**Kick-off: running humanoid robot**

University labs and event teams want a two-legged humanoid that can run on an indoor track and survive daily use. They own their machines, repair them and pay for the spares. Falls are routine.

We plan 4,000 robots a year, at a works cost of about 9,000 euro each. Processes and suppliers are open.

What it must do:
- Stand between 1.15 and 1.45 m tall, and weigh no more than 40 kg with its battery, so that two people can lift it.
- Have 23 driven axes, to suit the control software that our customers already use.
- Run at 1.8 m/s or more, and land on one bent leg with two and a half times its own weight.
- Carry 2 kg in each hand.
- Work from a 48 V supply for two hours of mixed use per charge. The battery is changed between heats, without tools.
- Work in dry, dusty halls at up to 40 °C.
- Lose all drive power on a radio stop command, on a lost radio link, or when its computer hangs.
- Hang from a gantry for set-up.

What the owner must be able to do: change the drive of any joint within an hour, using hand tools and no soldering. No loose leads on the limbs, because they tear off in falls.

Fixed equipment, carried in the head with a clear view:
- A lidar, 65 x 65 x 60 mm, with four M3 threads on a 52 mm square round a 46 mm dome.
- A depth camera, 90 x 25 x 25 mm, with two M3 threads 45 mm apart. It must see the ground just ahead of the feet.

**Design reasoning**

**What running asks of the joints**

1. **Mass and height.** A landing at 2.5 times the weight of 35 kg is 2.5 x 35 x 9.81 = 858 N. Thigh and shin are 336 and 300 mm between axes. With the knee bent by 55° it stands 146 mm off the line from hip to ankle, so it needs 858 x 0.146 = 125 N m. At the permitted 40 kg this would be 143 N m, and legs a tenth longer would need 138 N m. I therefore aim at 35 kg and about 1.3 m.

2. **Other leg loads.** If the foot lands under the body's middle, the hip roll axis, 116.5 mm to the side, sees 858 x 0.1165 = 100 N m. I assume that in a swing of 0.35 s the knee folds by 100° and opens again. That is 570°/s on average and about 900°/s at its fastest.

3. **The 23 axes.** Each leg gets six: three at the hip, the knee and two at the ankle. Each arm gets five, and the waist one.

**One drive layout in two sizes**

4. **Gearing.** Strain-wave gears are compact, but 23 sets per robot would take too much of the cost aim. One planetary stage reaches a ratio of about 7, so a knee would need 139 / (7 x 0.96) = 21 N m from its motor. That is three times the chosen 6.7 N m motor: about 36 mm more core and 0.7 kg more copper, steel and magnets, against 14 mm saved by leaving out a stage. Two planetary stages win.

5. **Sizes.** Nine large drives (80 x 64 mm) serve hips, knees and waist; fourteen small ones (56 x 52 mm) serve arms and ankles.
   - Knee and hip roll: ratio 4.5 x 5 = 22.5. Peak 6.7 x 22.5 x 0.92 = 139 N m, at up to 1,145°/s. A ratio of 30 would cut the speed to 859°/s, too slow for the swing.
   - Hip pitch, hip yaw and waist: ratio 14.3, 88 N m. The rotor's inertia, felt at the joint, is 2.5 times lower, and both stages share one ring gear.
   - Small: ratio 16, 25 N m.

6. **Torque path.** Keys hold the ring gears in the housing. One crossed roller bearing carries the output, and the second planets' pins run on into the next link as dowels. A knee drive passes its torque to the thigh through four 4 mm pins on a 73 mm circle: 139 / (4 x 0.0365) = 952 N each, or 76 MPa in shear.

**Limbs that clamp their drives**

7. **Cast halves.** Milling each shell from solid takes most of an hour. A die at perhaps 30,000 euro adds 7.50 euro to each of one year's 4,000 pieces. So the links are die-cast in A380 and machined only at seats, faces and holes. Most split into halves that stop 0.15 mm short of the parting plane, so their screws squeeze a drive or hub between them; in the calf a slit core grips both ankle drives. Walls start at 2.2 mm in the arms and 2.6 mm in the legs. The hip roll link and outer shin grow to 6 mm and have ribs, because each hangs the leg below it on one cheek.

8. **The thigh's neck.** The outer thigh carries the whole knee torque past the hollow into which the calf folds. A 10 mm radius fills the crook, and a rib runs behind it from one screw boss to the next.

9. **Ankle.** Drives at the ankle would be simple. In the calf, 80 and 144 mm below the knee, the same two drives have a seventh of the swing inertia. Cranks of 25 mm and two rods move the foot: together for pitch, against each other for roll. With the crank square to it, each rod carries 25 / 0.025 = 1,000 N, and more toward the ends of travel. An 8 x 1.5 mm stainless tube, 220 mm between balls, buckles at about 6.9 kN.

10. **Torso and pelvis.** Two pelvis halves clamp the waist drive and both hip pitch drives. A turned 6061 column joins the waist to the torso frame, whose halves hold the shoulder drives and form the battery's bay. Two M4 eyes on the frame take the gantry's hooks, 172 N each.

**Power and leads**

11. **Leads.** Leads outside the joints would catch in falls, and slip rings cost too much. Each lead from one drive to the next runs through the hollow axis and keeps its slack in loose loops inside the link. At hip yaw, 158° spread over 465 mm is 340° a metre. These leads plug in at both ends.

12. **Supply.** Twenty-six 21700 cells give 46.8 V x 9 Ah = 421 Wh. Hip pitch and knee at peak torque and half speed draw (88 x 16 + 139 x 10) / 46.8 = 60 A before losses. Each leg has a 40 A slow fuse that bears twice that for over a second.

13. **Stop.** A controller with its own receiver holds the bus switch shut only while it hears the handset and the computer's heartbeat. Brakes would add mass and cost in 23 places, so there are none.

14. **Heat and dust.** A soft pad takes the heat of each driver board's switches to the cast cover. A rubber lip closes the output and a foam gasket the cover.

15. **Head.** One bent tray carries both sensors. The lidar hangs dome down, and the camera looks 48° below the horizon through a tinted visor.

**How the pieces are made**
- Housings, covers, links, pelvis, frame and feet: A380 die castings, with draft along the pull and stock on machined seats.
- Output carriers and ring gears: turned 42CrMo4. Suns, planets and rotor shafts: hobbed and case-hardened 16MnCr5.
- First carriers: metal injection moulded with their pins.
- Flanges and cranks: blanked C45. Clamp rings and hand plates: blanked 5052.
- Body shells, guards and round caps: moulded PC-ABS; flame-retardant grade for the battery case. Visor and light guides: PC.
- Hands, shoes and soles: natural rubber.
- Bought: motors, bearings, keys, pins, magnets, plugs, rod ends, cells, sensors, computer and blowers.

**Assembly and service**
1. Fit bearings, rotor and stator in each housing, then the keys and the first stage's ring gear.
2. Fill the carriers with planets, pins upward, and lower the housing over them; where the second stage has its own ring gear, it goes in between the two. Fit clamp ring, seals, board and cover.
3. Bolt most links to the output before them, push the lead's plug down the axis, lay in the next drive and close the link.
4. On the bench, build the calf with its ankle drives, foot and rods, and the elbow link with its forearm; then bolt them to knee and elbow.
5. Close the pelvis round its drives, then the torso frame. Add boards, head, shells and battery, then the arms, and last the pelvis lid with its board.
6. To change a drive, open the links round it, undo its output bolts, some of them under a round cap, and unplug its leads. A knee drive has eight M3 screws as well.

**Check against the brief**

Four changes to the pieces called for below are not yet in the model: it still has hands without straps, driver boards that do not short the windings, the small M4 gantry eyes and their bosses, and trunk plugs too wide for the waist drive.
- Height: met, 792 + 505 = 1,297 mm.
- Mass: not yet shown. I aim at 35 kg of the permitted 40; the pieces and leads must be summed.
- Axes: met, 23.
- Running at 1.8 m/s: to be tested. The knee has 1,145°/s for about 900.
- Landing: to be tested. The knee's torque is enough up to 55° of bend, 125 of 139 N m. The stride as drawn reaches 68° in stance, where 858 N needs 152 N m. The ankle's 50 N m holds 858 N only up to 58 mm ahead of its axis. The gait must be changed to keep within both limits. Strength is to be tested: I estimate 142 MPa in the thigh's neck at the knee's peak torque and 105 MPa in each stride, the structure's smallest margin; A380 yields at about 160 MPa.
- 2 kg in each hand: to be tested. The fingers are fixed rubber and cannot grip, and a load that only hangs on them can fly off in a run, so before release each hand must get a strap that holds it. The arm's torque is not yet shown to be enough even for short holds: stretched out sideways it needs 20 x 0.474 = 9.5 N m for the load alone, above the shoulder's lasting 8 N m. That leaves 15.5 N m of its peak for the arm's own weight, still to be summed, and the controller must time such holds. With the forearm level the load takes 6.1 N m; holding that for long is to be tested.
- 48 V: met, 13 cells in series give 46.8 V, 54.6 V when full. Two hours: to be tested; it allows 210 W on average.
- 40 °C: to be tested. I estimate 140 °C in a small drive's hottest switch, of 150 °C allowed, in 45 °C surroundings.
- Dry, dusty halls: to be tested. The blowers draw unfiltered hall air over the torso's boards, and the robot is not waterproof. The test must settle whether the grilles need filter mats.
- Radio stop: to be tested. Without brakes the robot folds up and can bring 35 kg down on someone beside it, so before release each driver board must be made to brake its motor by shorting the windings when the bus goes dead. How slowly the robot then sinks, and how far people must still keep off in case it topples, has to be tested.
- Gantry: met for hanging still, with 172 / 8.8 = 20 MPa in each eye's M4 thread. A fall caught by the gantry is to be tested. It could tear out an eye and drop the robot on whoever is setting it up, so before release the eyes and their bosses must grow to take the whole jolt on one eye.
- Drive change within an hour: to be tested. The drives in pelvis and torso are slowest, since the castings round them must be opened. The trunk's 18 mm plugs cannot pass the waist drive's 7 mm tube, so at one end they must become slimmer or come off without soldering.
- Battery change without tools: met, one latch. The left arm hangs in front of the battery and must be swung aside first.
- No loose leads on the limbs: met. The head's lead does run outside, behind the neck, but it unplugs.
- Sensor fixings: met, M3 holes on a 52 mm square and 45 mm apart. The view through the visor is to be tested. The camera's axis meets the floor 1.1 m ahead; whether it sees down to the toes, and how much the face's hoop hides from the lidar, must be worked out.
- Routine falls: not shown. Drop tests must find which castings and shells need strengthening.
- 9,000 euro: not costed. Two drive sizes, planetary gears, castings and the absence of brakes serve it, but suppliers' prices have to be added up.
- Other limits: standing on one leg at 55° of knee bend needs 50 N m, above the knee's lasting 46, so the controller must straighten the leg in time. Full ankle roll is available only near mid pitch, and the arm meets the chest before the inner end of its roll.

design.py (build123d, millimetres) builds the pieces and their assembly, and ends with product, the parts list, where each made piece names the folder of its shop programs. Its other words: bodies: what moves as one, the first standing still; joins: how the copies of a body hold; joints: a tree, each at 0 in the pose drawn; loops: pins that close a linkage; couples: gears, screws, belts and cables; cables: drawn only; order: each copy with the way it comes from, and how far; show: about six seconds of the product at work; yearly: how many are made in a year; spec: the ratings, loads, sizes and flows of such a product; drives: what moves each axis; tools: tool points with their payload; balances: it walks, flies, swims or balances; tolerances: datums, sizes and fits that matter, by piece. Part 1 of 5:

FILE: design.py
"""A 23-axis running humanoid. Link frames: X forward, Y left, Z up; drives: Z out of the output face."""
import math
from bisect import bisect
from collections import namedtuple
from functools import cache
from itertools import accumulate
from types import SimpleNamespace as Sizes

from build123d import *


# ---------------------------------------------------------------- Standard sizes and plain features
PITCH = {2: 0.4, 2.5: 0.45, 3: 0.5, 4: 0.7, 5: 0.8, 6: 1}
CLEAR = {2: 2.4, 2.5: 2.9, 3: 3.4, 4: 4.5, 5: 5.5, 6: 6.6}  # ISO 273, medium
HEADS = {"ISO4762": {2: (3.8, 2), 2.5: (4.5, 2.5), 3: (5.5, 3), 4: (7, 4), 5: (8.5, 5)},
         "ISO7380": {2.5: (4.7, 1.4), 3: (5.7, 1.65), 4: (7.6, 2.2), 5: (9.5, 2.75), 6: (10.5, 3.3)},
         "ISO10642": {2.5: (5.6, 1.55), 3: (6.72, 1.86), 4: (8.96, 2.48)},
         "TAPPING": {2.2: (4.2, 1.8), 2.9: (5.5, 2.4)}}
TAP_ROOM = {"tap": 3, "flat tap": 2.5}  # pitches of drilled hole beyond the thread
PRESS = 0.02  # a pressed pin's hole is reamed so far under size
BOND = 0.03  # play of a seat that takes retaining compound
EDGE = 0.3  # lead-in chamfer
UP, DOWN, AHEAD, BACK, LEFT, RIGHT = (0, 0, 1), (0, 0, -1), (1, 0, 0), (-1, 0, 0), (0, 1, 0), (0, -1, 0)
BASE = (Align.CENTER, Align.CENTER, Align.MIN)

# A machined hole runs from its mouth "at" along "way". kind: drill, tap, flat tap (on a flat floor), ream, sink (drilled and countersunk to "mouth"), pocket or plunge (flat floor), bore,
# slot (a groove of the width d that goes on by "run") or face (such a pass of one cutter, which comes from outside the work). A reamed hole with a "mouth" has a lead-in.
Cut = namedtuple("Cut", "kind at way d depth mouth run", defaults=(0, None))
# As it leaves the die a piece is its outside less its room; "cuts" are machined afterwards. The split lies at "level" along "pull".
Casting = namedtuple("Casting", "outside room pull level cuts", defaults=((),))


def polar(r, angle, z=0):
    return r * math.cos(math.radians(angle)), r * math.sin(math.radians(angle)), z


def spaced(count, first=0):
    return [first + k * 360 / count for k in range(count)]


def aim(at, way):
    """A place whose Z points along way."""
    return Plane(origin=at, z_dir=way).location


def spot(place, *point):
    return tuple((place * Pos(*point)).position)


def heading(place, way):
    return tuple((place * Pos(*way)).position - place.position)


def turned(profile):
    """The solid that an outline of (radius, z) makes about Z."""
    with BuildPart() as part:
        with BuildSketch(Plane.XZ):
            Polygon(*profile, align=None)
        revolve(axis=Axis.Z)
    return part.part


def rod(d, z0, z1, d1=None):
    return turned([(0, z0), (d / 2, z0), ((d1 or d) / 2, z1), (0, z1)])


def sleeve(bore, d, z0, z1):
    return turned([(bore / 2, z0), (d / 2, z0), (d / 2, z1), (bore / 2, z1)])


def fuse(*solids):
    if solids:
        add(list(solids))


def carve(*solids):
    if solids:
        add(list(solids), mode=Mode.SUBTRACT)


def drilled_depth(cut):
    return cut.depth + TAP_ROOM[cut.kind] * PITCH[cut.d] if cut.kind in TAP_ROOM else cut.depth


@cache
def hole(kind, d, depth, mouth):
    r, line = d / 2, []
    if kind in ("pocket", "plunge", "bore"):
        line = [(r, 0), (r, depth), (0, depth)]
    elif kind in TAP_ROOM:
        core, end = (d - PITCH[d]) / 2, depth + TAP_ROOM[kind] * PITCH[d]
        line = [(r, 0), (r, depth), (core, depth), (core, end), (0, end + 0.36 * core * (kind == "tap"))]
    else:
        line = [*([(mouth / 2, 0), (r, mouth / 2 - r)] if mouth else [(r, 0)]), (r, depth), (0, depth + 0.36 * r)]
    return turned([(0, 0), *line])


def groove(cut):
    with BuildPart() as part:
        with BuildSketch(Plane(origin=Vector(cut.at) + Vector(cut.run) / 2, x_dir=cut.run, z_dir=cut.way)):
            SlotCenterToCenter(Vector(cut.run).length, cut.d)
        extrude(amount=cut.depth)
    return part.part


def machine(cuts):
    """Takes the listed holes out of the part that is being built."""
    carve(*(groove(cut) if cut.run else aim(cut.at, cut.way) * hole(cut.kind, cut.d, cut.depth, cut.mouth) for cut in cuts))


def threads(cuts):
    return [{"male": False, "d": c.d, "pitch": PITCH[c.d], "from": c.at, "to": tuple(Vector(c.at) + Vector(c.way) * c.depth)} for c in cuts if c.kind in TAP_ROOM]


def screw(standard, d, length):
    across, high = HEADS[standard][d]
    r, R = d / 2, across / 2
    head = {"ISO4762": [(r, 0), (R, 0), (R, 0.9 * high), (R - 0.1 * high, high), (0, high)],
            "ISO10642": [(r, -high), (R, 0), (0, 0)]}.get(standard, [(r, 0), (R, 0), (R, 0.15 * high), (0.85 * R, 0.5 * high), (0.45 * R, high), (0, high)])
    top = head[-1][1]
    with BuildPart() as part:
        add(turned([(0, -length), (0.76 * r, -length), (r, 0.24 * r - length), *head]))
        with BuildSketch(Plane.XY.offset(top)):
            RegularPolygon(0.36 * d, 6)
        extrude(amount=-0.55 * high, mode=Mode.SUBTRACT)
    return part.part


def dowel(d, length, corner=None):
    c = corner or 0.1 * d
    return turned([(0, 0), (d / 2 - c, 0), (d / 2, c), (d / 2, length - c), (d / 2 - c, length), (0, length)])


def inner_ring(bore, d, width):
    return sleeve(bore, bore + 0.32 * (d - bore), 0, width)


def outer_ring(bore, d, width):
    return sleeve(bore + 0.32 * (d - bore) + 0.1, d, 0, width)


def tooth_marks(module, teeth, tip, root, play):
    """One involute tooth on +X, pressure angle 20: (radius, half angle) from root to tip. tip and root are in modules from the pitch circle."""
    pitch, pressure = module * teeth / 2, math.radians(20)
    base = pitch * math.cos(pressure)
    low, high = max(base, pitch - root * module), pitch + tip * module
    involute = lambda a: math.tan(a) - a
    half = lambda r: math.degrees((math.pi * module / 2 - play) / (2 * pitch) + involute(pressure) - involute(math.acos(min(base / r, 1))))
    marks = [(r, half(r)) for r in (low, (low + high) / 2, high)]
    return [(pitch - root * module, marks[0][1])] * (low > pitch - root * module) + marks


def gear_outline(module, teeth, tip=1, root=1.25, play=0.06):
    marks, edges = tooth_marks(module, teeth, tip, root, play), []
    for a in spaced(teeth):
        rise, fall = [polar(r, a - h) for r, h in marks], [polar(r, a + h) for r, h in marks[::-1]]
        edges += [Edge.make_line(*rise[:2]), Edge.make_line(*fall[-2:])] * (len(marks) == 4)
        edges += [Edge.make_three_point_arc(*rise[-3:]), Edge.make_line(rise[-1], fall[0]), Edge.make_three_point_arc(*fall[:3]),
                  Edge.make_line(fall[-1], polar(marks[0][0], a + 360 / teeth - marks[0][1]))]
    return Face(Wire(edges))


# ---------------------------------------------------------------- Drives: two sizes
# Flat plugs with two power and two signal contacts, mated. On a drive one lies at angle 0 and begins at "start" from the axis; "fixed" is the half on the board.
SOCKET = Sizes(wide=14, long=20, high=5.2, start=3, fixed=9)  # XT30 (2+2)
POWER_SOCKET = Sizes(wide=18, long=17, high=5.2, start=7.5, fixed=8)  # contacts of 3 mm
# Heights are below the output face; pairs are (front, rear). pin1: a first planet's pin, the race on it and the planet's bore.
# contacts: x, y and diameter of those of the round plug in the hollow axis; amps: its lasting and peak current.
LARGE = Sizes(name="Large", d=80, length=64, module=0.8, flange=54, face=-3, pilot=20, pilot_high=2, bolt=5, bolt_circle=40,
              bearing=(50, 66, 8), mount=3, mount_circle=73, mount_deep=8, mounts=12, key=4, key_in=31.5, key_long=16, key_land=2.8, key_angles=(135, 315), pin_z=-45, pin_long=6, pin_angles=(180,), neck=-12.3, shoulder=53.5,
              stage2=(-12.5, -22.5), plate=(-22.8, -26.3), stage1=(-26.5, -31), web=(-31.4, -33.7), pin1=(5, 8, 11), thrust_bore=19,
              rotor_bearing=("6801", 12, 21, 5), hub=26, stator=(75, 54), coil=(63, 55), core=(-36.5, -54.5), magnet=47, cup=39, recess=39, track=(42, 47), ring_magnet=14,
              tie=(2.5, 30), tie_grip=5.2, tie_circle=70, board=(-57.6, -58.8), terminals=[(-15.5, 31), (-3.5, 34), (8.5, 33.5)], terminal=2,
              socket=POWER_SOCKET, contacts=[(0, 1.6, 2), (0, -1.6, 2), (-2.4, 0, 0.5), (2.1, 0, 0.5)], amps=(25, 50), spacer=(2.7, 4.8),
              tube=8, cable=5, torque=(2.2, 6.7), stator_grams=300, magnet_grams=65)
SMALL = Sizes(name="Small", d=56, length=52, module=0.7, flange=37.5, face=-2.5, pilot=16, pilot_high=1.5, bolt=3, bolt_circle=27,
              bearing=(35, 46, 5), mount=2.5, mount_circle=50, mount_deep=7, mounts=4, key=3, key_in=21.8, key_long=14, key_land=1, key_angles=(135,), pin_z=-39, pin_long=6, pin_angles=(0, 90, 180, 270), neck=-9, shoulder=37,
              stage2=(-9.2, -15.2), plate=(-15.4, -18), stage1=(-18.2, -22.2), web=(-22.6, -24.7), pin1=(3, 5, 7), thrust_bore=18,
              rotor_bearing=("6800", 10, 19, 5), hub=22.4, stator=(50, 32), coil=(40, 33), core=(-27.5, -41.5), magnet=28, cup=24, recess=22, track=(26, 31), ring_magnet=11,
              tie=(2, 25), tie_grip=3, tie_circle=45, board=(-45.6, -46.8), terminals=[(-12.5, 18.5), (-4.5, 21.5), (3.5, 21.8)], terminal=1.2,
              socket=SOCKET, contacts=[(0, 1.2, 1), (0, -1.2, 1), (-1.6, 0, 0.5), (1.3, 0, 0.5)], amps=(10, 20), spacer=(2.2, 4.5),
              tube=6, cable=3.5, torque=(0.55, 1.7), stator_grams=125, magnet_grams=20)
# Teeth of each stage: sun, planet, ring. A pin: diameter, length (the second stage's), and the bore of its planet. Torques in N m, at 92% of the motor's times the ratio; speed in degrees a second.
HIGH = Sizes(name="Knee", size=LARGE, first=(20, 25, 70), second=(18, 27, 72), pin2=(8, 26, 11), rated=46, peak=139, speed=1145)
LOW = Sizes(name="Hip", size=LARGE, first=(20, 25, 70), second=(32, 19, 70), pin2=(6, 26, 9), rated=29, peak=88, speed=1830)
ARM = Sizes(name="Small", size=SMALL, first=(22, 17, 56), second=(16, 20, 56), pin2=(4, 18, 7), rated=8, peak=25, speed=2120)
SIZES = {s.name: s for s in (LARGE, SMALL)}
PLANETS = spaced(3)
TIES = spaced(3, 60)
KEY_PLAY = 0.03  # of the parallel keys (DIN 6885 B) in their keyways
MOUNT_PINS, MOUNT_PIN = (15, 165, 195, 345), Sizes(d=4, long=12, z=-9, play=0.03)  # on the mounting circle; they take a knee's torque into the thigh
RUN_OUT = Sizes(wide=3, beyond=0.6)  # the groove in which the housing's keyways end; the land under it centres the thrust washer
# Both rings of the output bearing are pressed (k5, K7) and stand proud of their seats, so that they are clamped even if the bearing is 0.12 under its width.
BEARING_PRESS, BEARING_PROUD = 0.01, 0.25
# Gears, needles and output bearing run in one filling of lithium grease, NLGI 1 EP: 6 g in a large drive, 2.5 g in a small one. A lip on the flange's rim shuts it in at the front;
# the sealed rotor bearings and a V-ring on the cable tube keep it from motor and board.
LIP_SEAL = Sizes(top=-0.7, heel=1, root=1, lip=0.4, squeeze=0.15, play=0.03)
V_RING = Sizes(wide=2, body=1.5, hinge=0.8, lip=0.4, stretch=0.3, squeeze=0.2, shim=0.2, shim_bore=1, shim_d=7)  # its lip runs on a shim on the rotor; the shim's diameters count from the tube's
GASKET = Sizes(thick=1.5, fitted=1)  # closed-cell foam, between housing and rear cover
BAY = Sizes(play=0.3, wall=1.2, gap=0.3)  # of the plug, in the rear cover; its walls and the socket are bedded in silicone on the varnished board
LEAD_PLUG = Sizes(play=0.7, base=1, pins=5, long=9, flat=0.5)  # play: of its radius, from the tube's outside
COVER_WALL, FLANGE_SCREW, FLANGE_SUNK = 1.5, (2.5, 8), 0.2
ROTOR_PRESS, ROTOR_FLAT = 0.04, 0.7  # the hub is pressed on its shaft, and a flat of this depth drives it
END_WINDING, COILS = 2.5, 12  # the rotor has 14 poles
THRUST, PIN_CORNER, TOOTH_LEAD = 0.3, 0.2, 0.6  # the thrust washer's thickness; root and end of the first pins; the chamfer on which a gear finds its mesh
# Both encoders stand on the motor's side of the board and read 45 to 130 mT. A steel rim of the rotor hub lies between their magnets; these gaps count from the board.
ENCODER = Sizes(ring_gap=0.5, ring_high=4, ring_side=2.25, track_gap=1.6, track_high=1.5, track_side=0.5, recess=7.6)
GAP_PAD = Sizes(thick=1, over=1.75)  # takes the heat of a board's bridge to the cover, and is drawn unsqueezed; over: its back, from the board
BRIDGE = {"Large": Sizes(pad="Gap pad", size=(34, 14), at=(-4, 20.5)), "Small": Sizes(pad="Small gap pad", size=(23, 4), at=(-4.5, 14.7))}  # where the pad lies on the board
LINER = Sizes(wall=0.6, long=4, flange=2, thick=1)
GROMMET = Sizes(hole=10, bore=7, wall=1.5, lip=11.5, rim=13, thick=0.9)
RING_PRESS = 0.07  # keeps the ring centred when the housing is hot; the keys take the torque
CAST_DRAFT, DEEP_DRAFT = 1.8, 1.4  # degrees, on the legs' cores of 28 and of 45 to 55 deep
BORE_STOCK = 0.4


def ratio(stage):
    return 1 + stage[2] / stage[0]


def orbit(s, stage):
    return s.module * (stage[0] + stage[1]) / 2


def sun_turn(stage):
    """The turn that sets a sun's teeth in the gaps of a planet on +X."""
    return 180 / stage[0] * (1 - stage[1] % 2)


def bearing_rear(s):
    return s.face - s.bearing[2]


def rotor_seat(s):
    """Front and rear of the two rotor bearings."""
    return s.web[0] - 0.4, s.web[0] - 0.4 - 2 * s.rotor_bearing[3]


def rotor_end(s):
    """The shaft ends on the floor of the hub's recess, in which the output's magnet turns."""
    return s.board[0] + ENCODER.recess


def ring_rear(s):
    return s.web[0] + THRUST


def gear_seat(s):
    """The housing's bore for the ring gears and the output bearing."""
    return s.bearing[1] - BEARING_PRESS


def seat_front(s):
    """Where housing and output carrier end, under the bearing's face."""
    return s.face - BEARING_PROUD


def housing_rear(s):
    return s.board[1] + GASKET.fitted


def run_out(s):
    """Radius, rear and front of the groove; the keys stand on its rear wall."""
    rear = s.web[0] + s.key_land
    return s.key_in + s.key + RUN_OUT.beyond, rear, rear + RUN_OUT.wide


def outlet(s, ahead=0):
    """Where the lead leaves the drive's flat plug."""
    return s.socket.start + s.socket.long + ahead, 0, s.board[1] - s.socket.high / 2


def clamp_angles(s):
    return spaced(4)


def mount_angles(s):
    return [a for a in spaced(s.mounts) if a not in clamp_angles(s)]


def output_bolts(s):
    return [polar(s.bolt_circle / 2, a) for a in spaced(6, 30)]


def flange_screws(s):
    return [polar(s.bolt_circle / 2, a, -FLANGE_SUNK) for a in spaced(3, 60)]


def housing_profile(s):
    out, gear, stator, seat = s.d / 2, gear_seat(s) / 2, s.stator[0] / 2, (s.rotor_bearing[2] + BOND) / 2
    front, rear, hub, pit, floor, (deep, low, high) = seat_front(s), housing_rear(s), s.hub / 2, s.coil[0] / 2 + 1, rotor_seat(s)[1], run_out(s)
    return [(out - EDGE, front), (out, front - EDGE), (out, rear + EDGE), (out - EDGE, rear), (stator + EDGE, rear), (stator, rear + EDGE), (stator, s.core[0]),
            (pit, s.core[0]), (pit - 0.2, s.web[1]), (hub + 0.4, s.web[1]), (hub, floor - 1), (seat - 1.5, floor - 1), (seat - 1.5, floor), (seat, floor),
            (seat, s.web[0] - EDGE), (seat + EDGE, s.web[0]), (gear, s.web[0]), (gear, low), (deep, low), (deep, high), (gear, high), (gear, front - EDGE), (gear + EDGE, front)]


def housing_cuts(s):
    """The small housing's tie holes end close under the gear room, so their floors are flat."""
    return [*(Cut("tap", polar(s.mount_circle / 2, a, seat_front(s)), DOWN, s.mount, s.mount_deep) for a in spaced(s.mounts)),
            *(Cut("ream", polar(s.mount_circle / 2, a, seat_front(s)), DOWN, MOUNT_PIN.d - PRESS, seat_front(s) - MOUNT_PIN.z) for a in MOUNT_PINS if s is LARGE),
            *(Cut("tap" if s is LARGE else "flat tap", polar(s.tie_circle / 2, a, s.core[0]), UP, s.tie[0], s.tie_grip + 0.3) for a in TIES),
            *(Cut("ream", polar(s.d / 2, a, s.pin_z), polar(-1, a), s.key - PRESS, (s.d - s.stator[0]) / 2 + 1) for a in s.pin_angles)]


def keyways(s):
    """The room of the keys, half in the ring gears and half in the housing."""
    with BuildSketch() as ways:
        for a in s.key_angles:
            with Locations(Rot(0, 0, a) * Pos(s.key_in + s.key / 2, 0)):
                Rectangle(s.key + 2 * KEY_PLAY, s.key + KEY_PLAY)
    return ways.sketch


def ring_key(s):
    with BuildPart() as key:
        Box(s.key, s.key, s.key_long, align=(Align.MIN, Align.CENTER, Align.MIN))
        chamfer(key.edges().group_by(Axis.Z)[-1], EDGE)
    return key.part


def drive_housing(s):
    with BuildPart() as housing:
        add(turned(housing_profile(s)))
        extrude(Plane.XY.offset(run_out(s)[1]) * keyways(s), amount=-s.web[0], dir=UP, mode=Mode.SUBTRACT)
        machine(housing_cuts(s))
    return housing.part


def clamp_ring_cuts(s):
    return [*(Cut("sink", polar(s.mount_circle / 2, a, -0.5), DOWN, CLEAR[s.mount], -s.face, HEADS["ISO10642"][s.mount][0]) for a in spaced(s.mounts)),
            *(Cut("drill", polar(s.mount_circle / 2, a, -0.5), DOWN, MOUNT_PIN.d + 0.1, -s.face) for a in MOUNT_PINS if s is LARGE)]


def clamp_ring_size(s):
    return s.bearing[1] - 4, s.d - 0.3 * (s is LARGE)


def clamp_ring(s):
    with BuildPart() as ring:
        add(sleeve(*clamp_ring_size(s), s.face, -0.5))
        machine(clamp_ring_cuts(s))
    return ring.part


def ring_profile(s, teeth, front, rear):
    """The blank. A ring that lies against the output bearing is recessed to clear its inner ring."""
    out, tip, recess = (gear_seat(s) + RING_PRESS) / 2, s.module * (teeth / 2 - 0.8), s.module * (teeth / 2 + 1.25) + 0.3
    mouth = [(tip, s.neck), (recess, s.neck), (recess, front)] if front == bearing_rear(s) else [(tip, front)]
    return [(out - EDGE, front), (out, front - EDGE), (out, rear + EDGE), (out - EDGE, rear), (tip, rear), *mouth]


def ring_gaps(s, teeth):
    return gear_outline(s.module, teeth, 1.25, 0.85, -0.06)


def ring_gear(s, teeth, front, rear):
    with BuildPart() as ring:
        add(turned(ring_profile(s, teeth, front, rear)))
        extrude(Plane.XY.offset(rear) * ring_gaps(s, teeth), amount=front - rear, dir=UP, mode=Mode.SUBTRACT)
        extrude(Plane.XY.offset(rear) * keyways(s), amount=front - rear, dir=UP, mode=Mode.SUBTRACT)
    return ring.part


def output_profile(s):
    """The bearing's inner ring stands on the shoulder; the front face stays under the ring's, so that the output's bolts squeeze the ring through the flange."""
    seat, end, bore, shoulder, pilot, front = (s.bearing[0] + BEARING_PRESS) / 2, bearing_rear(s), s.tube / 2 + 0.015, s.shoulder / 2, s.pilot / 2 - 0.01, seat_front(s)
    return [(bore + EDGE, s.pilot_high), (pilot - EDGE, s.pilot_high), (pilot, s.pilot_high - EDGE), (pilot, front), (seat - EDGE, front), (seat, front - EDGE), (seat, end),
            (shoulder, end), (shoulder, s.neck), (bore + EDGE, s.neck), (bore, s.neck + EDGE), (bore, s.pilot_high - EDGE)]


def output_cuts(g):
    s, front = g.size, seat_front(g.size)
    through = 1 + front - s.neck
    return [*(Cut("tap", (x, y, front), DOWN, d, through) for d, places in ((s.bolt, output_bolts(s)), (FLANGE_SCREW[0], flange_screws(s))) for x, y, _ in places),
            *(Cut("ream", polar(orbit(s, g.second), a, front), DOWN, g.pin2[0] - PRESS, through, g.pin2[0] + 2 * EDGE) for a in PLANETS)]


def output_carrier(g):
    with BuildPart() as carrier:
        add(turned(output_profile(g.size)))
        machine(output_cuts(g))
    return carrier.part


def gear_blank(s, teeth, bore, front, rear, spare=0):
    """The rear end leads when the gear goes in: there its teeth and its bore are chamfered."""
    tip = s.module * (teeth / 2 + 1) + spare
    return [(bore / 2, front), (tip, front), (tip, rear + TOOTH_LEAD + spare), (tip - TOOTH_LEAD - spare, rear), (bore / 2 + EDGE, rear), (bore / 2, rear + EDGE)]


def gear(s, teeth, bore, front, rear):
    with BuildPart() as wheel:
        add(turned(gear_blank(s, teeth, bore, front, rear, 0.5)))
        extrude(Plane.XY.offset(rear - 1) * gear_outline(s.module, teeth), amount=front - rear + 2, dir=UP, mode=Mode.INTERSECT)
    return wheel.part


def second_sun(g):
    """Its teeth run on as the spline that the first carrier drives."""
    return gear(g.size, g.second[0], g.size.tube + 0.1, g.size.stage2[0], g.size.plate[1])


def first_carrier_radius(g):
    return orbit(g.size, g.first) + g.size.pin1[0] + 0.5


def first_carrier_spline(g):
    return gear_outline(g.size.module, g.second[0], 1.05, 1.15, 0).rotate(Axis.Z, sun_turn(g.second))


def first_pin_profile(s):
    r, root, end = (s.pin1[0] - BOND) / 2, s.plate[1], s.stage1[1]
    return [(0, root), (r + PIN_CORNER, root), (r, root - PIN_CORNER), (r, end + PIN_CORNER), (r - PIN_CORNER, end), (0, end)]


def first_carrier(g):
    """Plate and pins are one case-hardened piece. The knee's peak bends a pin's root with 100 MPa."""
    s, (front, rear) = g.size, g.size.plate
    with BuildPart() as carrier:
        with BuildSketch(Plane.XY.offset(rear)):
            Circle(first_carrier_radius(g))
            add(first_carrier_spline(g), mode=Mode.SUBTRACT)
        extrude(amount=front - rear)
        with PolarLocations(orbit(s, g.first), len(PLANETS)):
            add(turned(first_pin_profile(s)))
    return carrier.part


def rotor_shaft_profile(g):
    s = g.size
    tip, seat, bore, rear = s.module * (g.first[0] / 2 + 1), s.rotor_bearing[1] / 2, s.tube / 2 + 0.25, rotor_end(s)
    return [(bore, s.stage1[0]), (tip, s.stage1[0]), (tip, s.stage1[1]), (seat + 0.9, s.stage1[1]), (seat + 0.9, rotor_seat(s)[0]), (seat, rotor_seat(s)[0]),
            (seat, rear + EDGE), (seat - EDGE, rear), (bore, rear)]


def rotor_shaft(g):
    """The first sun is cut on the shaft."""
    s = g.size
    with BuildPart() as shaft:
        add(turned([(min(r, s.rotor_bearing[1] / 2 + 0.9), z) for k, (r, z) in enumerate(rotor_shaft_profile(g)) if k not in (2, 3)]))
        extrude(Plane.XY.offset(s.stage1[1]) * gear_outline(s.module, g.first[0]), amount=s.stage1[0] - s.stage1[1], dir=UP)
        Cylinder(s.tube / 2 + 0.25, 3 * s.length, mode=Mode.SUBTRACT)
        with Locations((rotor_flat(s), 0, rotor_seat(s)[1] + EDGE)):
            Box(s.hub, s.hub, s.length, align=(Align.MIN, Align.CENTER, Align.MAX), mode=Mode.SUBTRACT)
    return shaft.part


def track_ends(s):
    rear = s.board[0] + ENCODER.track_gap
    return rear, rear + ENCODER.track_high


def rotor_hub_profile(s):
    bore, out, cup, front, (end, seat), rim = s.rotor_bearing[1] / 2, s.magnet / 2 - 0.02, s.cup / 2, rotor_seat(s)[1], track_ends(s), s.track[0] / 2 - 0.02
    return [(0, front), (bore + 1.4, front), (bore + 2.2, front - 1.5), (cup, front - 1.5), (cup, s.core[0]), (out, s.core[0]), (out, seat), (rim, seat), (rim, end),
            (s.recess / 2, end), (s.recess / 2, rotor_end(s)), (0, rotor_end(s))]


def rotor_flat(s):
    """From the axis to the flat."""
    return s.rotor_bearing[1] / 2 - ROTOR_FLAT


def rotor_bore(s):
    with BuildSketch() as bore:
        Circle((s.rotor_bearing[1] - ROTOR_PRESS) / 2)
        split(bisect_by=Plane.YZ.offset(rotor_flat(s) + BOND), keep=Keep.BOTTOM)
    return bore.sketch


def rotor_hub(s):
    with BuildPart() as part:
        add(turned(rotor_hub_profile(s)))
        extrude(rotor_bore(s), amount=s.length, dir=DOWN, mode=Mode.SUBTRACT)
    return part.part


def rotor_magnet(s):
    return sleeve(*s.track, *track_ends(s))


def tube_end(s):
    return s.board[0] + ENCODER.ring_gap


def output_magnet(s):
    return sleeve(s.tube + 0.04, s.ring_magnet, tube_end(s), tube_end(s) + ENCODER.ring_high)


def encoder_radii(s):
    """At the rim of the rotor's ring, and beside the output's."""
    return s.track[1] / 2 + ENCODER.track_side, s.ring_magnet / 2 + ENCODER.ring_side


def stator(s):
    """Laminated core, end windings, and the pins of the three phases, which are soldered in the board. The board lies face down, so its Y is turned round."""
    d, bore = s.stator
    with BuildPart() as part:
        add(sleeve(bore, d - 0.04, s.core[1], s.core[0]))
        with BuildSketch(Plane.XY.offset(s.core[1] - END_WINDING)) as coils:
            with PolarLocations((s.coil[0] + s.coil[1]) / 4, COILS):
                Rectangle((s.coil[0] - s.coil[1]) / 2 - 1, 0.22 * s.coil[1])
            chamfer(coils.vertices(), 0.9)
        extrude(amount=s.core[0] - s.core[1] + 2 * END_WINDING)
        with Locations(*((x, -y, s.board[1] - 1) for x, y in s.terminals)):
            Cylinder(s.terminal / 2 - 0.1, s.core[1] - s.board[1] + 1, align=BASE)
        with Locations(*(polar(s.tie_circle / 2, a, s.board[0]) for a in TIES)):
            Cylinder(CLEAR[s.tie[0]] / 2, s.length, align=BASE, mode=Mode.SUBTRACT)
    return part.part


def board_spacer(s):
    """Takes a tie screw's preload from the board to the stator's core."""
    return sleeve(*s.spacer, s.board[0], s.core[1])


def driver_board(s, bore=0):
    """The header for the onward lead stands in its middle. bore: for the waist, through which the trunk runs on."""
    with BuildPart() as board:
        with BuildSketch():
            Circle(s.stator[0] / 2 - 0.2)
            for across, places in (CLEAR[s.tie[0]], [polar(s.tie_circle / 2, a)[:2] for a in TIES]), (s.terminal, s.terminals), *[(bore, [(0, 0)])] * bool(bore):
                with Locations(*places):
                    Circle(across / 2, mode=Mode.SUBTRACT)
        extrude(amount=s.board[0] - s.board[1])
    return board.part


def tie_seat(s):
    return s.core[0] + s.tie_grip - s.tie[1]


@cache
def cover_casting(name):
    """A shallow cup. Its three lugs press board, spacers and stator home, and its rim squeezes the gasket."""
    s = SIZES[name]
    rim, r, inside, head = s.board[1], s.d / 2, COVER_WALL - s.length, HEADS["ISO4762"][s.tie[0]][0] + 0.4
    with BuildPart() as outside:
        add(turned([(0, -s.length), (r - 0.9, -s.length), (r - 0.1, 0.8 - s.length), (r, rim), (0, rim)]))
        with Locations(*(polar(s.tie_circle / 2, a) for a in TIES)):
            add(rod(CLEAR[s.tie[0]] + 0.1, -s.length, rim, CLEAR[s.tie[0]]), mode=Mode.SUBTRACT)
            add(rod(head + 0.2, -s.length, tie_seat(s), head), mode=Mode.SUBTRACT)
        with BuildSketch(Plane.XY.offset(rim)):
            with Locations((r, 0)):
                Rectangle(2 * (r - s.socket.start + BAY.play), s.socket.wide + 2 * BAY.play)
        extrude(amount=-s.socket.high - 1, taper=-2, mode=Mode.SUBTRACT)
    with BuildPart() as room:
        add(rod(s.d - 2 * COVER_WALL - 0.4, inside, rim + 1, s.d - 2 * COVER_WALL))
        with Locations(*(polar(s.tie_circle / 2, a) for a in TIES)):
            add(rod(head + 4.6, inside - 1, rim + 2, head + 4.2), mode=Mode.SUBTRACT)
        with BuildSketch(Plane.XY.offset(rim - BAY.gap)):
            with Locations((r, 0)):
                Rectangle(2 * (r - s.socket.start) - s.socket.fixed, s.socket.wide + 2 * (BAY.play + BAY.wall))
        extrude(amount=-s.socket.high, taper=-3, mode=Mode.SUBTRACT)  # walls of the plug's bay
        with BuildSketch(Plane.XY.offset(rim - GAP_PAD.over)):
            with Locations((BRIDGE[name].at[0], -BRIDGE[name].at[1])):
                RectangleRounded(*BRIDGE[name].size, 1)
        extrude(amount=-s.socket.high, taper=-3, mode=Mode.SUBTRACT)  # pedestal over the bridge
    return Casting(outside.part, room.part, DOWN, -rim)


def waist_cover():
    """The same casting, drilled for the trunk cable, which runs right through this drive."""
    return cover_casting("Large")._replace(cuts=[Cut("drill", (0, 0, -LARGE.length), UP, GROMMET.hole, COVER_WALL + 0.5)])


def drive_socket(s):
    """Mated with its plug, whose lead leaves along X; the chamfers on its back key it."""
    size = s.socket
    with BuildPart() as socket:
        Box(size.long, size.wide, size.high, align=(Align.MIN, Align.CENTER, Align.MAX))
        chamfer(socket.edges().filter_by(Axis.X).group_by(Axis.Z)[0], 1)
        with Locations((size.fixed, 0, 0.4 - size.high)):
            Box(0.5, size.wide, 1, align=(Align.MIN, Align.CENTER, Align.MAX), mode=Mode.SUBTRACT)
    return socket.part


def gasket_size(s):
    """Its bore hugs the board's edge."""
    return s.stator[0] - 0.4, s.d - 0.2


def cover_gasket(s):
    return sleeve(*gasket_size(s), housing_rear(s) - GASKET.thick, housing_rear(s))


def lip_seal(s):
    """Its heel stands on the bearing's outer ring, bonded in the clamp ring."""
    k, heel, rim = LIP_SEAL, clamp_ring_size(s)[0] / 2 - LIP_SEAL.play, s.flange / 2 - LIP_SEAL.squeeze
    return turned([(heel, k.top), (heel, s.face), (heel - k.heel, s.face), (heel - k.heel - 0.1, k.top - k.root), (rim + k.lip, k.top - k.root + 0.1), (rim, k.top - k.lip), (rim, k.top)])


def seal_shim(s):
    return sleeve(s.tube + V_RING.shim_bore, s.tube + V_RING.shim_d, rotor_end(s) - V_RING.shim, rotor_end(s))


def v_ring(s):
    """As fitted: stretched on the tube, backed by the output's magnet, its lip bent against the shim."""
    v, r, back, face = V_RING, s.tube / 2, tube_end(s) + ENCODER.ring_high, rotor_end(s) - V_RING.shim + V_RING.squeeze
    return turned([(r - v.stretch, back), (r + v.wide, back), (r + v.wide, back + v.body), (r + v.hinge, back + v.body), (r + v.wide + v.lip, face - v.lip), (r + v.wide, face), (r - v.stretch, back + v.body)])


def gap_pad(s):
    with BuildPart() as pad:
        with BuildSketch():
            RectangleRounded(*BRIDGE[s.name].size, 1)
        extrude(amount=GAP_PAD.thick)
    return pad.part


def flange_bore(s):
    return s.pilot + 0.2


def flange_cuts(g):
    s, d, through = g.size, FLANGE_SCREW[0], -g.size.face
    return [*(Cut("sink", (x, y, 0), DOWN, CLEAR[d], through, HEADS["ISO10642"][d][0] + 2 * FLANGE_SUNK) for x, y, _ in flange_screws(s)),
            *(Cut("drill", p, DOWN, CLEAR[s.bolt], through) for p in output_bolts(s)), *(Cut("drill", polar(orbit(s, g.second), a), DOWN, g.pin2[0] + 0.2, through) for a in PLANETS)]


def output_flange(g):
    """Lies on the bearing's inner ring alone, under the link; the lip seal runs on its ground rim. Its own three screws hold it only until the link is bolted on."""
    s = g.size
    with BuildPart() as plate:
        add(sleeve(flange_bore(s), s.flange, s.face, 0))
        machine(flange_cuts(g))
    return plate.part


def thrust_washer_size(s):
    return s.thrust_bore, s.bearing[1] - 0.2


def thrust_washer(s):
    """The ring gear holds it on the housing's web; the first planets run against it."""
    return sleeve(*thrust_washer_size(s), s.web[0], ring_rear(s))


def needle_cage(pin, stage):
    return sleeve(pin[0] + 0.04, pin[-1], stage[1], stage[0])


def needle_race(s):
    """Shut in between the first carrier and the thrust washer; retaining compound keeps it from creeping on its pin."""
    return sleeve(*s.pin1[:2], s.stage1[1], s.stage1[0])


def cable_tube(s):
    return sleeve(s.tube - 1, s.tube, tube_end(s), s.pilot_high - LINER.long)


def cable_liner(s):
    """Flares where the lead turns out of the pilot."""
    r, bore, top = s.tube / 2 + 0.025, s.tube / 2 - LINER.wall, s.pilot_high + LINER.thick
    return turned([(bore, s.pilot_high - LINER.long), (r, s.pilot_high - LINER.long), (r, s.pilot_high), (r + LINER.flange, s.pilot_high), (r + LINER.flange, top), (bore + 1.6, top), (bore + 0.5, top - 0.8), (bore, top - 2)])


def lead_header(s):
    """Soldered in the middle of the board; its four pins stand inside the cable tube. Its tongue, which is longer, meets the plug's flat first."""
    p, r = LEAD_PLUG, s.tube / 2 - LEAD_PLUG.play
    with BuildPart() as header:
        Cylinder(r, p.long - p.base, align=BASE)
        with Locations((r - p.flat, 0, p.base)):
            Box(s.tube, s.tube, p.long, align=(Align.MAX, Align.CENTER, Align.MIN), mode=Mode.SUBTRACT)
        fuse(*(Pos(x, y) * rod(d, 0, p.base + p.pins) for x, y, d in s.contacts))
    return header.part


def lead_plug(s):
    """Moulded on the onward lead. It passes liner and tube, and a slit sleeve pushes it home from the output's side; its tail takes the twist off the crimps."""
    p, r = LEAD_PLUG, s.tube / 2 - LEAD_PLUG.play
    with BuildPart() as plug:
        add(turned([(0, 0), (r - EDGE, 0), (r, EDGE), (r, p.long - 2), (s.cable / 2 + 0.2, p.long), (0, p.long)]))
        split(bisect_by=Plane.YZ.offset(r - p.flat - BOND), keep=Keep.BOTTOM)
        carve(*(Pos(x, y) * rod(d - PRESS, 0, p.pins + 0.5) for x, y, d in s.contacts))
    return plug.part


def make_grommet():
    """Stands on the wall's outer face; its lip is pushed through."""
    g, r = GROMMET, GROMMET.hole / 2
    return turned([(g.bore / 2, -g.wall - g.thick), (r, -g.wall - g.thick), (g.lip / 2, -g.wall), (r, -g.wall), (r, 0), (g.rim / 2, 0), (g.rim / 2, g.thick), (g.bore / 2 + g.thick, g.thick), (g.bore / 2, 0)])


def magnet_ring(s):
    return sleeve(s.magnet, s.stator[1] - 0.8, s.core[1], s.core[0])


# ---------------------------------------------------------------- Sculpted bodies
# A skin is lofted through rows (along, across from, across to, height from, height to, fullness; two fullnesses if above and below differ); "axes" names these three directions, and "mid" is its widest line.
# An end is (depth, kind): "flat" with that edge radius, "dome", "round" about the height, "barrel" about the across direction; None leaves it open.
Skin = namedtuple("Skin", "axes rows mid start end", defaults=(0, None, None))
LEAN = math.tan(math.radians(1.5))
SEAM = 0.15  # each half stands so far off the split, so that its screws squeeze what it holds


def outline(row, slope, side, place):
    t, a0, a1, h0, h1, above, mid, below = row
    centre, half, edges = (a0 + a1) / 2, (a1 - a0) / 2, []
    for high, n in [(h1 - mid, above)] * (side >= 0) + [(h0 - mid, below)] * (side <= 0):
        lean = min(slope * abs(high), 0.6 * half)
        turns = [k * math.pi / 400 for k in range(401)]
        rise = [abs(math.sin(v)) ** (2 / n) if 0 < k < 400 else 0 for k, v in enumerate(turns)]
        fine = [Vector(t, centre + (half - lean * r) * math.copysign(abs(math.cos(v)) ** (2 / n), math.cos(v)), mid + high * r) for v, r in zip(turns, rise)]
        run = [0, *accumulate((b - a).length for a, b in zip(fine, fine[1:]))]
        spots = [(bisect(run, s := run[-1] * k / 12) - 1, s) for k in range(1, 12)]
        points = [fine[0], *(fine[i] + (fine[i + 1] - fine[i]) * ((s - run[i]) / (run[i + 1] - run[i])) for i, s in spots), fine[-1]]
        ways = [place(points[0] + Vector(0, -lean, high).normalized() * run[-1] / 12) - place(points[0]), place(points[-1]) - place(points[-1] + Vector(0, lean, high).normalized() * run[-1] / 12)]
        edges.append(Edge.make_spline([place(p) for p in points], ways, parameters=list(range(13)), scale=False))
    return Wire([edges[0], Edge.make_line(edges[0] @ 1, edges[0] @ 0)] if side else edges)


def rounded(row, depth, kind):
    t, a0, a1, h0, h1, n, mid, below = row
    centre, rows = (a0 + a1) / 2, []
    for f in (0.12, 0.2, 0.3, 0.4, 0.5, 0.6, 0.7, 0.8, 0.87, 0.93, 0.97, 0.99, 1):
        full = (1 - (1 - f * f) ** (n / 2)) ** (1 / n)
        fa, fh = {"dome": (f, f), "barrel": (1, f), "round": (f, full), "flat": (1, 1)}[kind]
        edge = abs(depth) * (1 - f) * (kind == "flat")
        rows.append((t + depth * (1 - math.sqrt(1 - f * f)), centre + (a0 - centre) * fa + edge, centre + (a1 - centre) * fa - edge,
                     mid + (h0 - mid) * fh + edge, mid + (h1 - mid) * fh - edge, n, mid, below))
    return rows


def even(rows):
    """Rows at even steps, on curves that pass through the given ones and never overshoot them."""
    steps = [math.hypot(b[0] - a[0], max(abs(v - u) for u, v in zip(a[1:5], b[1:5]))) for a, b in zip(rows, rows[1:])]
    rates = [[(v - u) / h for u, v in zip(a, b)] for a, b, h in zip(rows, rows[1:], steps)]
    slopes = [rates[0], *([2 * p * q / (p + q) if p * q > 0 else 0 for p, q in zip(a, b)] for a, b in zip(rates, rates[1:])), rates[-1]]
    out, count = [], min(max(round(sum(steps) / 11), 14), 34)
    for i in range(count):
        s, k = i * sum(steps) / (count - 1), 0
        while k < len(steps) - 1 and s > steps[k]:
            s, k = s - steps[k], k + 1
        t, h = s / steps[k], steps[k]
        out.append([(1 + 2 * t) * (1 - t) ** 2 * a + t * (1 - t) ** 2 * h * p + t * t * (3 - 2 * t) * b + t * t * (t - 1) * h * q for a, b, p, q in zip(rows[k], rows[k + 1], slopes[k], slopes[k + 1])])
    return out


def laid(skin, wall):
    rows = [(*r[:6], skin.mid if skin.mid is not None else (r[3] + r[4]) / 2, r[-1]) for r in skin.rows]
    slope = lambda k, i: (rows[min(k + 1, len(rows) - 1)][i] - rows[max(k - 1, 0)][i]) / (rows[min(k + 1, len(rows) - 1)][0] - rows[max(k - 1, 0)][0])
    rows = [(r[0], *(r[i] + wall * math.hypot(1, slope(k, i)) * (1 if i % 2 else -1) for i in range(1, 5)), *r[5:]) for k, r in enumerate(rows)]
    for way, end in (1, skin.start), (-1, skin.end):
        first, *rest = rows[::way]
        first = (first[0] + way * (wall if end else -bool(wall)), *first[1:])
        rows = ((rounded(first, way * max(end[0] - wall, 1), end[1]) if end else [first]) + rest)[::way]
    return even(rows)


def body(skin, side=0, wall=0):
    """The solid of a skin, or its half on one side of mid, with draft on sides and ends. With a wall: the room inside, which runs past open ends and the split."""
    rows = [(*r[:6], r[6] + side * (-1 if wall else SEAM), r[7]) for r in laid(skin, wall)]
    first, last, wires = rows[0][0], rows[-1][0], []
    for k, row in enumerate(rows):
        a, b = rows[max(k - 1, 0)], rows[min(k + 1, len(rows) - 1)]
        steep = min(math.hypot(1, max(abs(b[1] - a[1]), abs(b[2] - a[2])) / (b[0] - a[0])), 4)
        shear = LEAN * side * (first + last - 2 * row[0]) / (last - first)
        place = lambda p: Vector(*((p.X + shear * (p.Z - row[6]), p.Y, p.Z)[skin.axes.index(axis)] for axis in "xyz"))
        wires.append(outline(row, LEAN * steep, side, place))
    return Solid.make_loft(wires)


def thickened(skin, extra):
    """The skin whose room leaves thicker walls. extra: for each row that has it, how much more at the sides and over the split."""
    return skin._replace(rows=[(t, a0 + sides, a1 - sides, h0, h1 - top, *n) for t, a0, a1, h0, h1, *n in skin.rows for sides, top in [extra.get(t, (0, 0))]])


# ---------------------------------------------------------------- Axes: the left side, each in the frame of the link before it
HIP = (0, 64.5, -103)
HIP_ROLL, HIP_TILT = (0, 52, -30.5), 10
HIP_YAW = (25, 0, -124)
KNEE = (-78, 2, -177)
ANKLE = (0, 0, -300)
ANKLE_ROLL = (0, 0, -18)
SOLE = -35
SHOULDER, SHOULDER_TILT = (0, 101, 283), 16
SHOULDER_ROLL = (0, 38, -14)
SHOULDER_YAW = (0, 6, -103)
ELBOW = (16, 0, -80.5)
WRIST = (100, 2, -10)
# The controller's limits. Rolled inward the arm meets the chest long before -91, and full ankle roll is had only near the middle of the pitch
RANGES = {"waist": (-150, 150), "hip pitch": (-145, 165), "hip roll": (-30, 170), "hip yaw": (-158, 158), "knee": (-5, 165), "ankle pitch": (-50, 30), "ankle roll": (-15, 15),
          "shoulder pitch": (-177, 153), "shoulder roll": (-91, 129), "shoulder yaw": (-150, 150), "elbow": (-60, 120), "wrist": (-113, 113)}
STRIDE = {"hip pitch": (-2, -54), "hip roll": (-4.5, 2), "hip yaw": (0, 6), "knee": (55, 56), "ankle pitch": (-20, -5), "ankle roll": (0, 0),
          "shoulder pitch": (-23, 42), "shoulder roll": (12, 20), "shoulder yaw": (-25, 2), "elbow": (6, 28), "wrist": (0, 0)}
WAIST_TURN = -6
PELVIS_HEIGHT = 738.9


def flip(point, side):
    return point[0], side * point[1], point[2]


def link_frames(stride=STRIDE, waist=WAIST_TURN):
    """For each joint: its place on the link before it, its axis there, and the frame of the link that it moves."""
    pelvis = Pos(0, 0, PELVIS_HEIGHT) * Rot(0, 0, -90)
    frames = {"pelvis": Sizes(link=pelvis), "waist": Sizes(base=pelvis, axis=UP, angle=waist, link=pelvis * Rot(0, 0, waist))}
    for k, (name, side) in enumerate((("left", 1), ("right", -1))):
        leg = [("hip pitch", HIP, Rot(), LEFT), ("hip roll", HIP_ROLL, Rot(0, -HIP_TILT, 0), AHEAD), ("hip yaw", HIP_YAW, Rot(), UP),
               ("knee", KNEE, Rot(0, HIP_TILT, 0), LEFT), ("ankle pitch", ANKLE, Rot(), LEFT), ("ankle roll", ANKLE_ROLL, Rot(), AHEAD)]
        arm = [("shoulder pitch", SHOULDER, Rot(side * SHOULDER_TILT, 0, 0), LEFT), ("shoulder roll", SHOULDER_ROLL, Rot(-side * SHOULDER_TILT, 0, 0), AHEAD),
               ("shoulder yaw", SHOULDER_YAW, Rot(), UP), ("elbow", ELBOW, Rot(), LEFT), ("wrist", WRIST, Rot(), AHEAD)]
        for link, chain in (pelvis, leg), (frames["waist"].link, arm):
            for joint, offset, tilt, axis in chain:
                base, axis = link * Pos(flip(offset, side)) * tilt, axis if axis == LEFT else tuple(side * v for v in axis)
                link = base * Rot(*(stride[joint][k] * v for v in axis))
                frames[f"{name} {joint}"] = Sizes(base=base, axis=axis, angle=stride[joint][k], link=link)
    return frames


FRAMES = link_frames()


def relative(link, joint):
    """Where the base of a joint lies in the link that another joint moves, on the left side."""
    return FRAMES[f"left {link}"].link.inverse() * FRAMES[f"left {joint}"].base


# ---------------------------------------------------------------- Cast and moulded halves
# Each link is split so that it leaves its die, and screws close the seam
# Screws across a split: where they stand (along, across), their size, length, and the height of the head's seat over the split.
Ties = namedtuple("Ties", "places d length seat")
FAR = 120  # taller than any half
FACE_STOCK = 0.4
SHUT_OFF = 3.2  # degrees, on the edges of tall openings, where cavity and core shut on each other
GATE_RELIEF = 0.8  # in the rim that faces a gate, for its vestige
PAD = {"Large": Sizes(thick=5, faced=61, boss=59, well=51, screw=16, window=7.5), "Small": Sizes(thick=4, faced=45, boss=38.4, well=34, screw=12, window=16)}  # a flat plug passes each window: the large one on edge
CAP_THICK = 1.6


class Half:
    """Coordinates on one side of a split: along, across, and the height from the split toward the pull."""

    def __init__(self, axes, mid, side):
        self.axes, self.mid, self.side = axes, mid, side
        self.pull = tuple(side * float(axis == axes[2]) for axis in "xyz")
        self.into = tuple(-v for v in self.pull)

    def at(self, along, across, high=0):
        return tuple((along, across, self.mid + self.side * high)[self.axes.index(axis)] for axis in "xyz")

    def peg(self, along, across, d, low, high=FAR, grow=1, draft=1.5):
        """A drafted round, d across at its low end, that grows or shrinks with the height."""
        return aim(self.at(along, across), self.pull) * rod(d, low, high, d + 2 * grow * (high - low) * math.tan(math.radians(draft)))

    def prism(self, corners, low, high, grow=-1, radius=1.5, draft=1.5):
        """A drafted prism with round corners on an outline of (along, across)."""
        lean, wires = math.tan(math.radians(draft)) * (high - low) * grow, []
        points = [Vector(*c) for c in corners]
        turn = math.copysign(1, sum(p.cross(q).Z for p, q in zip(points, points[1:] + points[:1])))
        for level, out in (low, 0), (high, lean):
            moved = []
            for p, q, r in zip(points[-1:] + points[:-1], points, points[1:] + points[:1]):
                m, n = ((b - a).normalized().cross(Vector(0, 0, turn)) for a, b in ((p, q), (q, r)))
                moved.append(Vector(self.at(*tuple(q + (m + n) * (out / (1 + m.dot(n))))[:2], level)))
            face = Face(Wire.make_polygon(moved))
            wires.append((face.fillet_2d(radius, face.vertices()) if radius else face).outer_wire())
        return Solid.make_loft(wires, ruled=True)

    def block(self, along, across, low, high, grow=-1, radius=1.5, draft=1.5):
        (a, b), (c, d) = along, across
        return self.prism([(a, c), (b, c), (b, d), (a, d)], low, high, grow, radius, draft)

    def relief(self, start, high, radius, half=60):
        """Cuts the rim back to high from start on; before start it sweeps down to the split with the radius."""
        arc = lambda drop: (start - math.sqrt(radius ** 2 - (radius - drop) ** 2), high - drop)
        a, b, c, *rest = (self.at(along, -half, level) for along, level in (arc(high + 1), arc(high / 3), (start, high), (start + FAR, high), (start + FAR, -1)))
        side = Face(Wire([Edge.make_three_point_arc(a, b, c), *Wire.make_polygon([c, *rest, a], close=False).edges()]))
        return Solid.extrude(side, Vector(self.at(0, half)) - Vector(self.at(0, -half)))

    def rib(self, crest, across, thick, root=60):
        """A rib that runs along; crest is its free edge as (along, height). It is so thick at the split, and grows with the draft."""
        side = lambda way: Wire.make_polygon([self.at(along, across + way * (thick / 2 + LEAN * high), high) for along, high in (*crest, (crest[-1][0] + 2, root), (crest[0][0] - 2, root))])
        return Solid.make_loft([side(-1), side(1)], ruled=True)

    def eased(self, prism, radius, end):
        """Rounds the edges of a prism's low (0) or high (-1) end."""
        return prism.fillet(radius, prism.faces().sort_by(Axis((0, 0, 0), self.pull))[end].edges())

    def casting(self, outside, room, cuts=(), stock=0):
        """stock: how far it is cast beyond the split, to be faced there."""
        return Casting(outside.part, room.part, self.pull, self.side * self.mid + SEAM - stock, cuts)


def half_of(skin, side):
    return Half(skin.axes, skin.mid, side)


def finished(casting):
    with BuildPart() as piece:
        add(casting.outside)
        carve(*filter(None, [casting.room]))
        machine(casting.cuts)
    return piece.part


def mirrored(part):
    with BuildPart() as piece:
        add(part.mirror(Plane.XZ))
    return piece.part


def gate_relief(h, gate, half_z, half_y):
    _, y, z = gate
    return h.block((z - half_z, z + half_z), (y - half_y, y + half_y), -1, SEAM + GATE_RELIEF, draft=10)


def counterbore(t):
    return HEADS["ISO4762"][t.d][0] + 0.5


def tie_ears(h, t, heads):
    """What the screws add to the outside of the half that takes their heads, or their threads."""
    return [h.peg(*p, counterbore(t) + 1.2, SEAM, t.seat - 0.5 if heads else t.length - t.seat + 3 * PITCH[t.d] + 3, -1, 2) for p in t.places]

def tie_wells(h, t, notched=()):
    """notched: the screws whose wells are open to the side, where they would leave a feather edge."""
    r = counterbore(t) / 2
    wells = [h.block((u - r, u + r), (v - r, v + 4 * r), t.seat, FAR / 2, 1, r - 0.2) if k in notched else h.peg(u, v, 2 * r, t.seat) for k, (u, v) in enumerate(t.places)]
    return [*wells, *(h.peg(*p, CLEAR[t.d] - 0.1, -1, t.seat + 1, draft=1) for p in t.places)]


def tie_bosses(h, t, heads, draft=0.8):
    return [h.peg(*p, counterbore(t) + 3.2 if heads else 2 * t.d + 0.6, -2, draft=1.5 if heads else draft) for p in t.places]


def tie_taps(h, t):
    return [Cut("tap", h.at(*p, SEAM), h.pull, t.d, t.length - t.seat + 1) for p in t.places]


def seat_core(h, at, way, d, low, high):
    """Casts the seat of a drive or hub with stock for boring; its ends lean for draft."""
    with BuildPart() as core:
        add(aim(at, way) * rod(d - 2 * BORE_STOCK, low - 5, high + 5))
        frame = Plane(origin=at, x_dir=way, z_dir=h.pull)
        add(frame.location * Half("xyz", 0, 1).block((low - 1.3, high + 1.3), (-d, d), -50, 70, radius=0), mode=Mode.INTERSECT)
    return core.part


def pad_holes(g, face):
    """For the six bolts, and for the three pins that stand out of an output as its dowels."""
    s, way, through = g.size, heading(face, UP), PAD[g.size.name].thick + 1
    return [*(Cut("drill", spot(face, *p), way, CLEAR[s.bolt], through) for p in output_bolts(s)),
            *(Cut("ream", spot(face, *polar(orbit(s, g.second), a)), way, g.pin2[0] + 0.03, through, g.pin2[0] + 2 * EDGE) for a in PLANETS)]


def pad_cuts(g, face, reach=0):
    """What an output is bolted to; face is the output's place. The pad is faced; the pilot's hole goes right through, so that the lead's plug passes."""
    s, way = g.size, heading(face, UP)
    return [Cut("pocket", spot(face, 0, 0, -1), way, reach or PAD[s.name].faced, 1), Cut("pocket", spot(face, 0, 0, 0), way, s.pilot + 0.02, PAD[s.name].thick + 0.5), *pad_holes(g, face)]


def cap_size(s):
    return PAD[s.name].well + 3


def cheek_wells(h, s, pad, ledge, narrower=0, draft=1.5):
    """The well of the output's bolts, and the ledge of the round cap that hides them."""
    return [h.peg(0, 0, PAD[s.name].well - narrower, pad + PAD[s.name].thick, draft=draft), h.peg(0, 0, cap_size(s) + 0.3, ledge, draft=3)]


def cheek_boss(h, s, pad):
    return h.peg(0, 0, PAD[s.name].boss, pad - FACE_STOCK, draft=2)


def cheek_window(h, s, way, ledge):
    """Lets the lead and its plug out of the well; it has its named width at the roof."""
    r, wide = PAD[s.name].well / 2, PAD[s.name].window / 2 + LEAN * ledge
    return h.block((way * (math.sqrt(r ** 2 - wide ** 2) - 1), way * (r + 8)), (-wide, wide), -2, ledge - 1.2, radius=1)


def place(at, z, x):
    return Plane(origin=at, x_dir=x, z_dir=z).location


def locating_cut(s, drive, angle=180, deep=9):
    """The hole for the pin that stands out of a drive."""
    return Cut("drill", spot(drive, *polar(s.d / 2 - 1, angle, s.pin_z)), heading(drive, polar(1, angle)), s.key + 0.1, deep)


def pin_window(s, drive, angle=180):
    """The same hole, drilled from outside through a thin wall."""
    return Cut("drill", spot(drive, *polar(s.d / 2 + 4, angle, s.pin_z)), heading(drive, polar(-1, angle)), s.key + 0.1, 6)


def brick(x, y, z):
    return Solid.make_box(x[1] - x[0], y[1] - y[0], z[1] - z[0], Plane((x[0], y[0], z[0])))


def slab(frame, z0, z1):
    return frame * brick((-100, 100), (-100, 100), (z0, z1))


def across(points, y0, y1):
    """A prism along Y on an outline of (x, z)."""
    return Solid.extrude(Face(Wire.make_polygon([(x, y0, z) for x, z in points])), (0, y1 - y0, 0))


def round_cap(s):
    r = cap_size(s) / 2
    with BuildPart() as cap:
        with BuildSketch(Plane.XZ):
            with BuildLine():
                Polyline((4, CAP_THICK + 0.8), (0, CAP_THICK + 0.8), (0, 0), (r, 0), (r - 0.05, CAP_THICK - 0.4))
                TangentArc((4, CAP_THICK + 0.8), (r - 0.05, CAP_THICK - 0.4), tangent=(1, 0))
            make_face()
        revolve(axis=Axis.Z)
    return cap.part


# A hub is bolted to an output whose link runs on along the axis; the link's halves clamp it.
HUB = {"Large": Sizes(d=60, high=28, wall=5, pin_long=8, g=LOW), "Small": Sizes(d=46, high=13, wall=4.5, pin_long=8, g=ARM)}


def pilot_hole(s, back=EDGE):
    """The outline of a turned pad's middle, from its face to its back."""
    pilot, floor = s.pilot / 2 + 0.01, PAD[s.name].thick
    return [(pilot + EDGE, 0), (pilot, EDGE), (pilot, floor - back), *[(pilot + back, floor)] * bool(back)]


def hub_profile(s):
    h = HUB[s.name]
    r, floor = h.d / 2, PAD[s.name].thick
    return [(r - EDGE, h.high), (r, h.high - EDGE), (r, EDGE), (r - EDGE, 0), *pilot_hole(s), (r - h.wall, floor), (r - h.wall, h.high - EDGE), (r - h.wall + EDGE, h.high)]


def hub_cuts(s):
    h = HUB[s.name]
    return [*pad_holes(h.g, Pos()), Cut("ream", polar(h.d / 2, 180, h.high / 2 + 1.5), AHEAD, s.key - PRESS, h.wall + 1)]


def hub(s):
    with BuildPart() as part:
        add(turned(hub_profile(s)))
        machine(hub_cuts(s))
    return part.part


def hub_seat_cuts(s, face, pinned, deep=9):
    """The seat of a hub that stands on face; one half takes its pin. The large hub's end bears on a ledge."""
    h, way = HUB[s.name], heading(face, UP)
    pin = Cut("drill", spot(face, *polar(h.d / 2 - 1, 180, h.high / 2 + 1.5)), heading(face, BACK), s.key + 0.1, deep)
    ledge = Cut("pocket", spot(face, 0, 0, h.high - 2.5), way, h.d - 2 * BORE_STOCK - 0.2, 2.5)
    return [pin] * pinned + [ledge] * (s is LARGE) + [Cut("bore", spot(face, 0, 0, -1), way, h.d, h.high + (1 if s is LARGE else 3))]


# ---------------------------------------------------------------- Pitch links of shoulder and hip
# Built about the roll axis (X); the flange on the pitch output lies toward -Y. tiers: (height, x from, x to, z from, z to, corner radius; two radii if rear and front differ).
ARM_WALL, LEG_WALL = 2.2, 2.6
SMALL_TIE, LARGE_TIE = SMALL.d / 2 + 2.3, LARGE.d / 2 + 3.3  # from a drive's axis to the screws that clamp it
HIP_FACE = 68  # of the hip pitch outputs, from the middle
PIVOT, PIVOT_BEARING = (8, 16), ("688", 8, 16, 5)  # behind the shoulder roll drive; the pin is pressed into its bearing on the bench and bonded in the fork
SHOULDER_LINK = Sizes(g=ARM, on=ARM, frame=Rot(), face=28, wall=ARM_WALL, rear=-24.4, pivot=True,
                      flange=relative("shoulder pitch", "shoulder roll").inverse() * place((0, 0, 0), LEFT, UP),
                      tiers=[(SEAM, -29.7, 27.5, -33.2, 33.2, 12, 5.5), (13, -29.35, 27.15, -31.7, 32.9, 14, 10), (30, -28.9, 26.7, -27.5, 32.5, 19, 19), (52, -28.3, 26.1, -24, 32, 24, 24)],
                      cap=Skin("xzy", [(-29.7, -33.2, 33.2, -31, 31, 2.2), (27.5, -33.2, 33.2, -31, 31, 2.2)], 0, (9, "flat"), (4, "flat")),
                      ties=Ties([(x, k * SMALL_TIE) for x in (-12, 14) for k in (-1, 1)], 2.5, 16, 9.5), ears=False)
HIP_LINK = Sizes(g=HIGH, on=LOW, frame=Rot(-30, 0, 0), face=38, wall=LEG_WALL, rear=-26.4, pivot=False,
                 flange=Rot(30, 0, 0) * relative("hip pitch", "hip roll").inverse() * place((0, HIP_FACE - HIP[1], 0), LEFT, UP),
                 tiers=[(SEAM, -30, 37.5, -44, 44, 4), (25, -29.4, 37, -41, 42, 11), (78, -27, 36, -26, 31, 27)],
                 cap=Skin("xzy", [(-30, -44, 44, -43.5, 43.5, 2.1), (37.5, -44, 44, -43.5, 43.5, 2.1)]),
                 ties=Ties([(x, k * LARGE_TIE) for x in (-18.5, 27) for k in (-1, 1)], 4, 25, 15), ears=True)


def roll_drive(link):
    return place((link.face, 0, 0), AHEAD, RIGHT)


def tiered(h, tiers, inset=0):
    wires = []
    for k, (high, x0, x1, z0, z1, *radii) in enumerate(tiers):
        corners = [(x0 + inset, z0 + inset), (x1 - inset, z0 + inset), (x1 - inset, z1 - inset), (x0 + inset, z1 - inset)]
        face = Face(Wire.make_polygon([h.at(*c, -1 if inset and not k else high) for c in corners]))
        ends = face.vertices().group_by(Axis.X) if radii[1:] else [face.vertices()]
        for radius, end in zip(radii, ends):
            face = face.fillet_2d(max(radius - inset, 1), [face.vertices().sort_by_distance(corner)[0] for corner in end])
        wires.append(face.outer_wire())
    return Solid.make_loft(wires)


def pitch_link_cuts(link, side):
    s, h = link.g.size, half_of(link.cap, side)
    cuts = [locating_cut(s, roll_drive(link))] if side > 0 else [*pad_cuts(link.on, link.flange, 88 if s is LARGE else 76), *tie_taps(h, link.ties)]
    if side < 0 and s is LARGE:  # a key reaches four of the bolts through the wall
        cuts += [Cut("plunge", spot(link.flange, x, y, 72), heading(link.flange, DOWN), 10, 72 - PAD["Large"].thick) for x, y, _ in output_bolts(s) if x > -1]
    cuts.append(Cut("bore", (link.face, 0, 0), BACK, s.d, s.length + 0.2))
    return cuts + [Cut("bore", (link.tiers[0][1] - 1, 0, 0), AHEAD, PIVOT_BEARING[2], 8)] * link.pivot
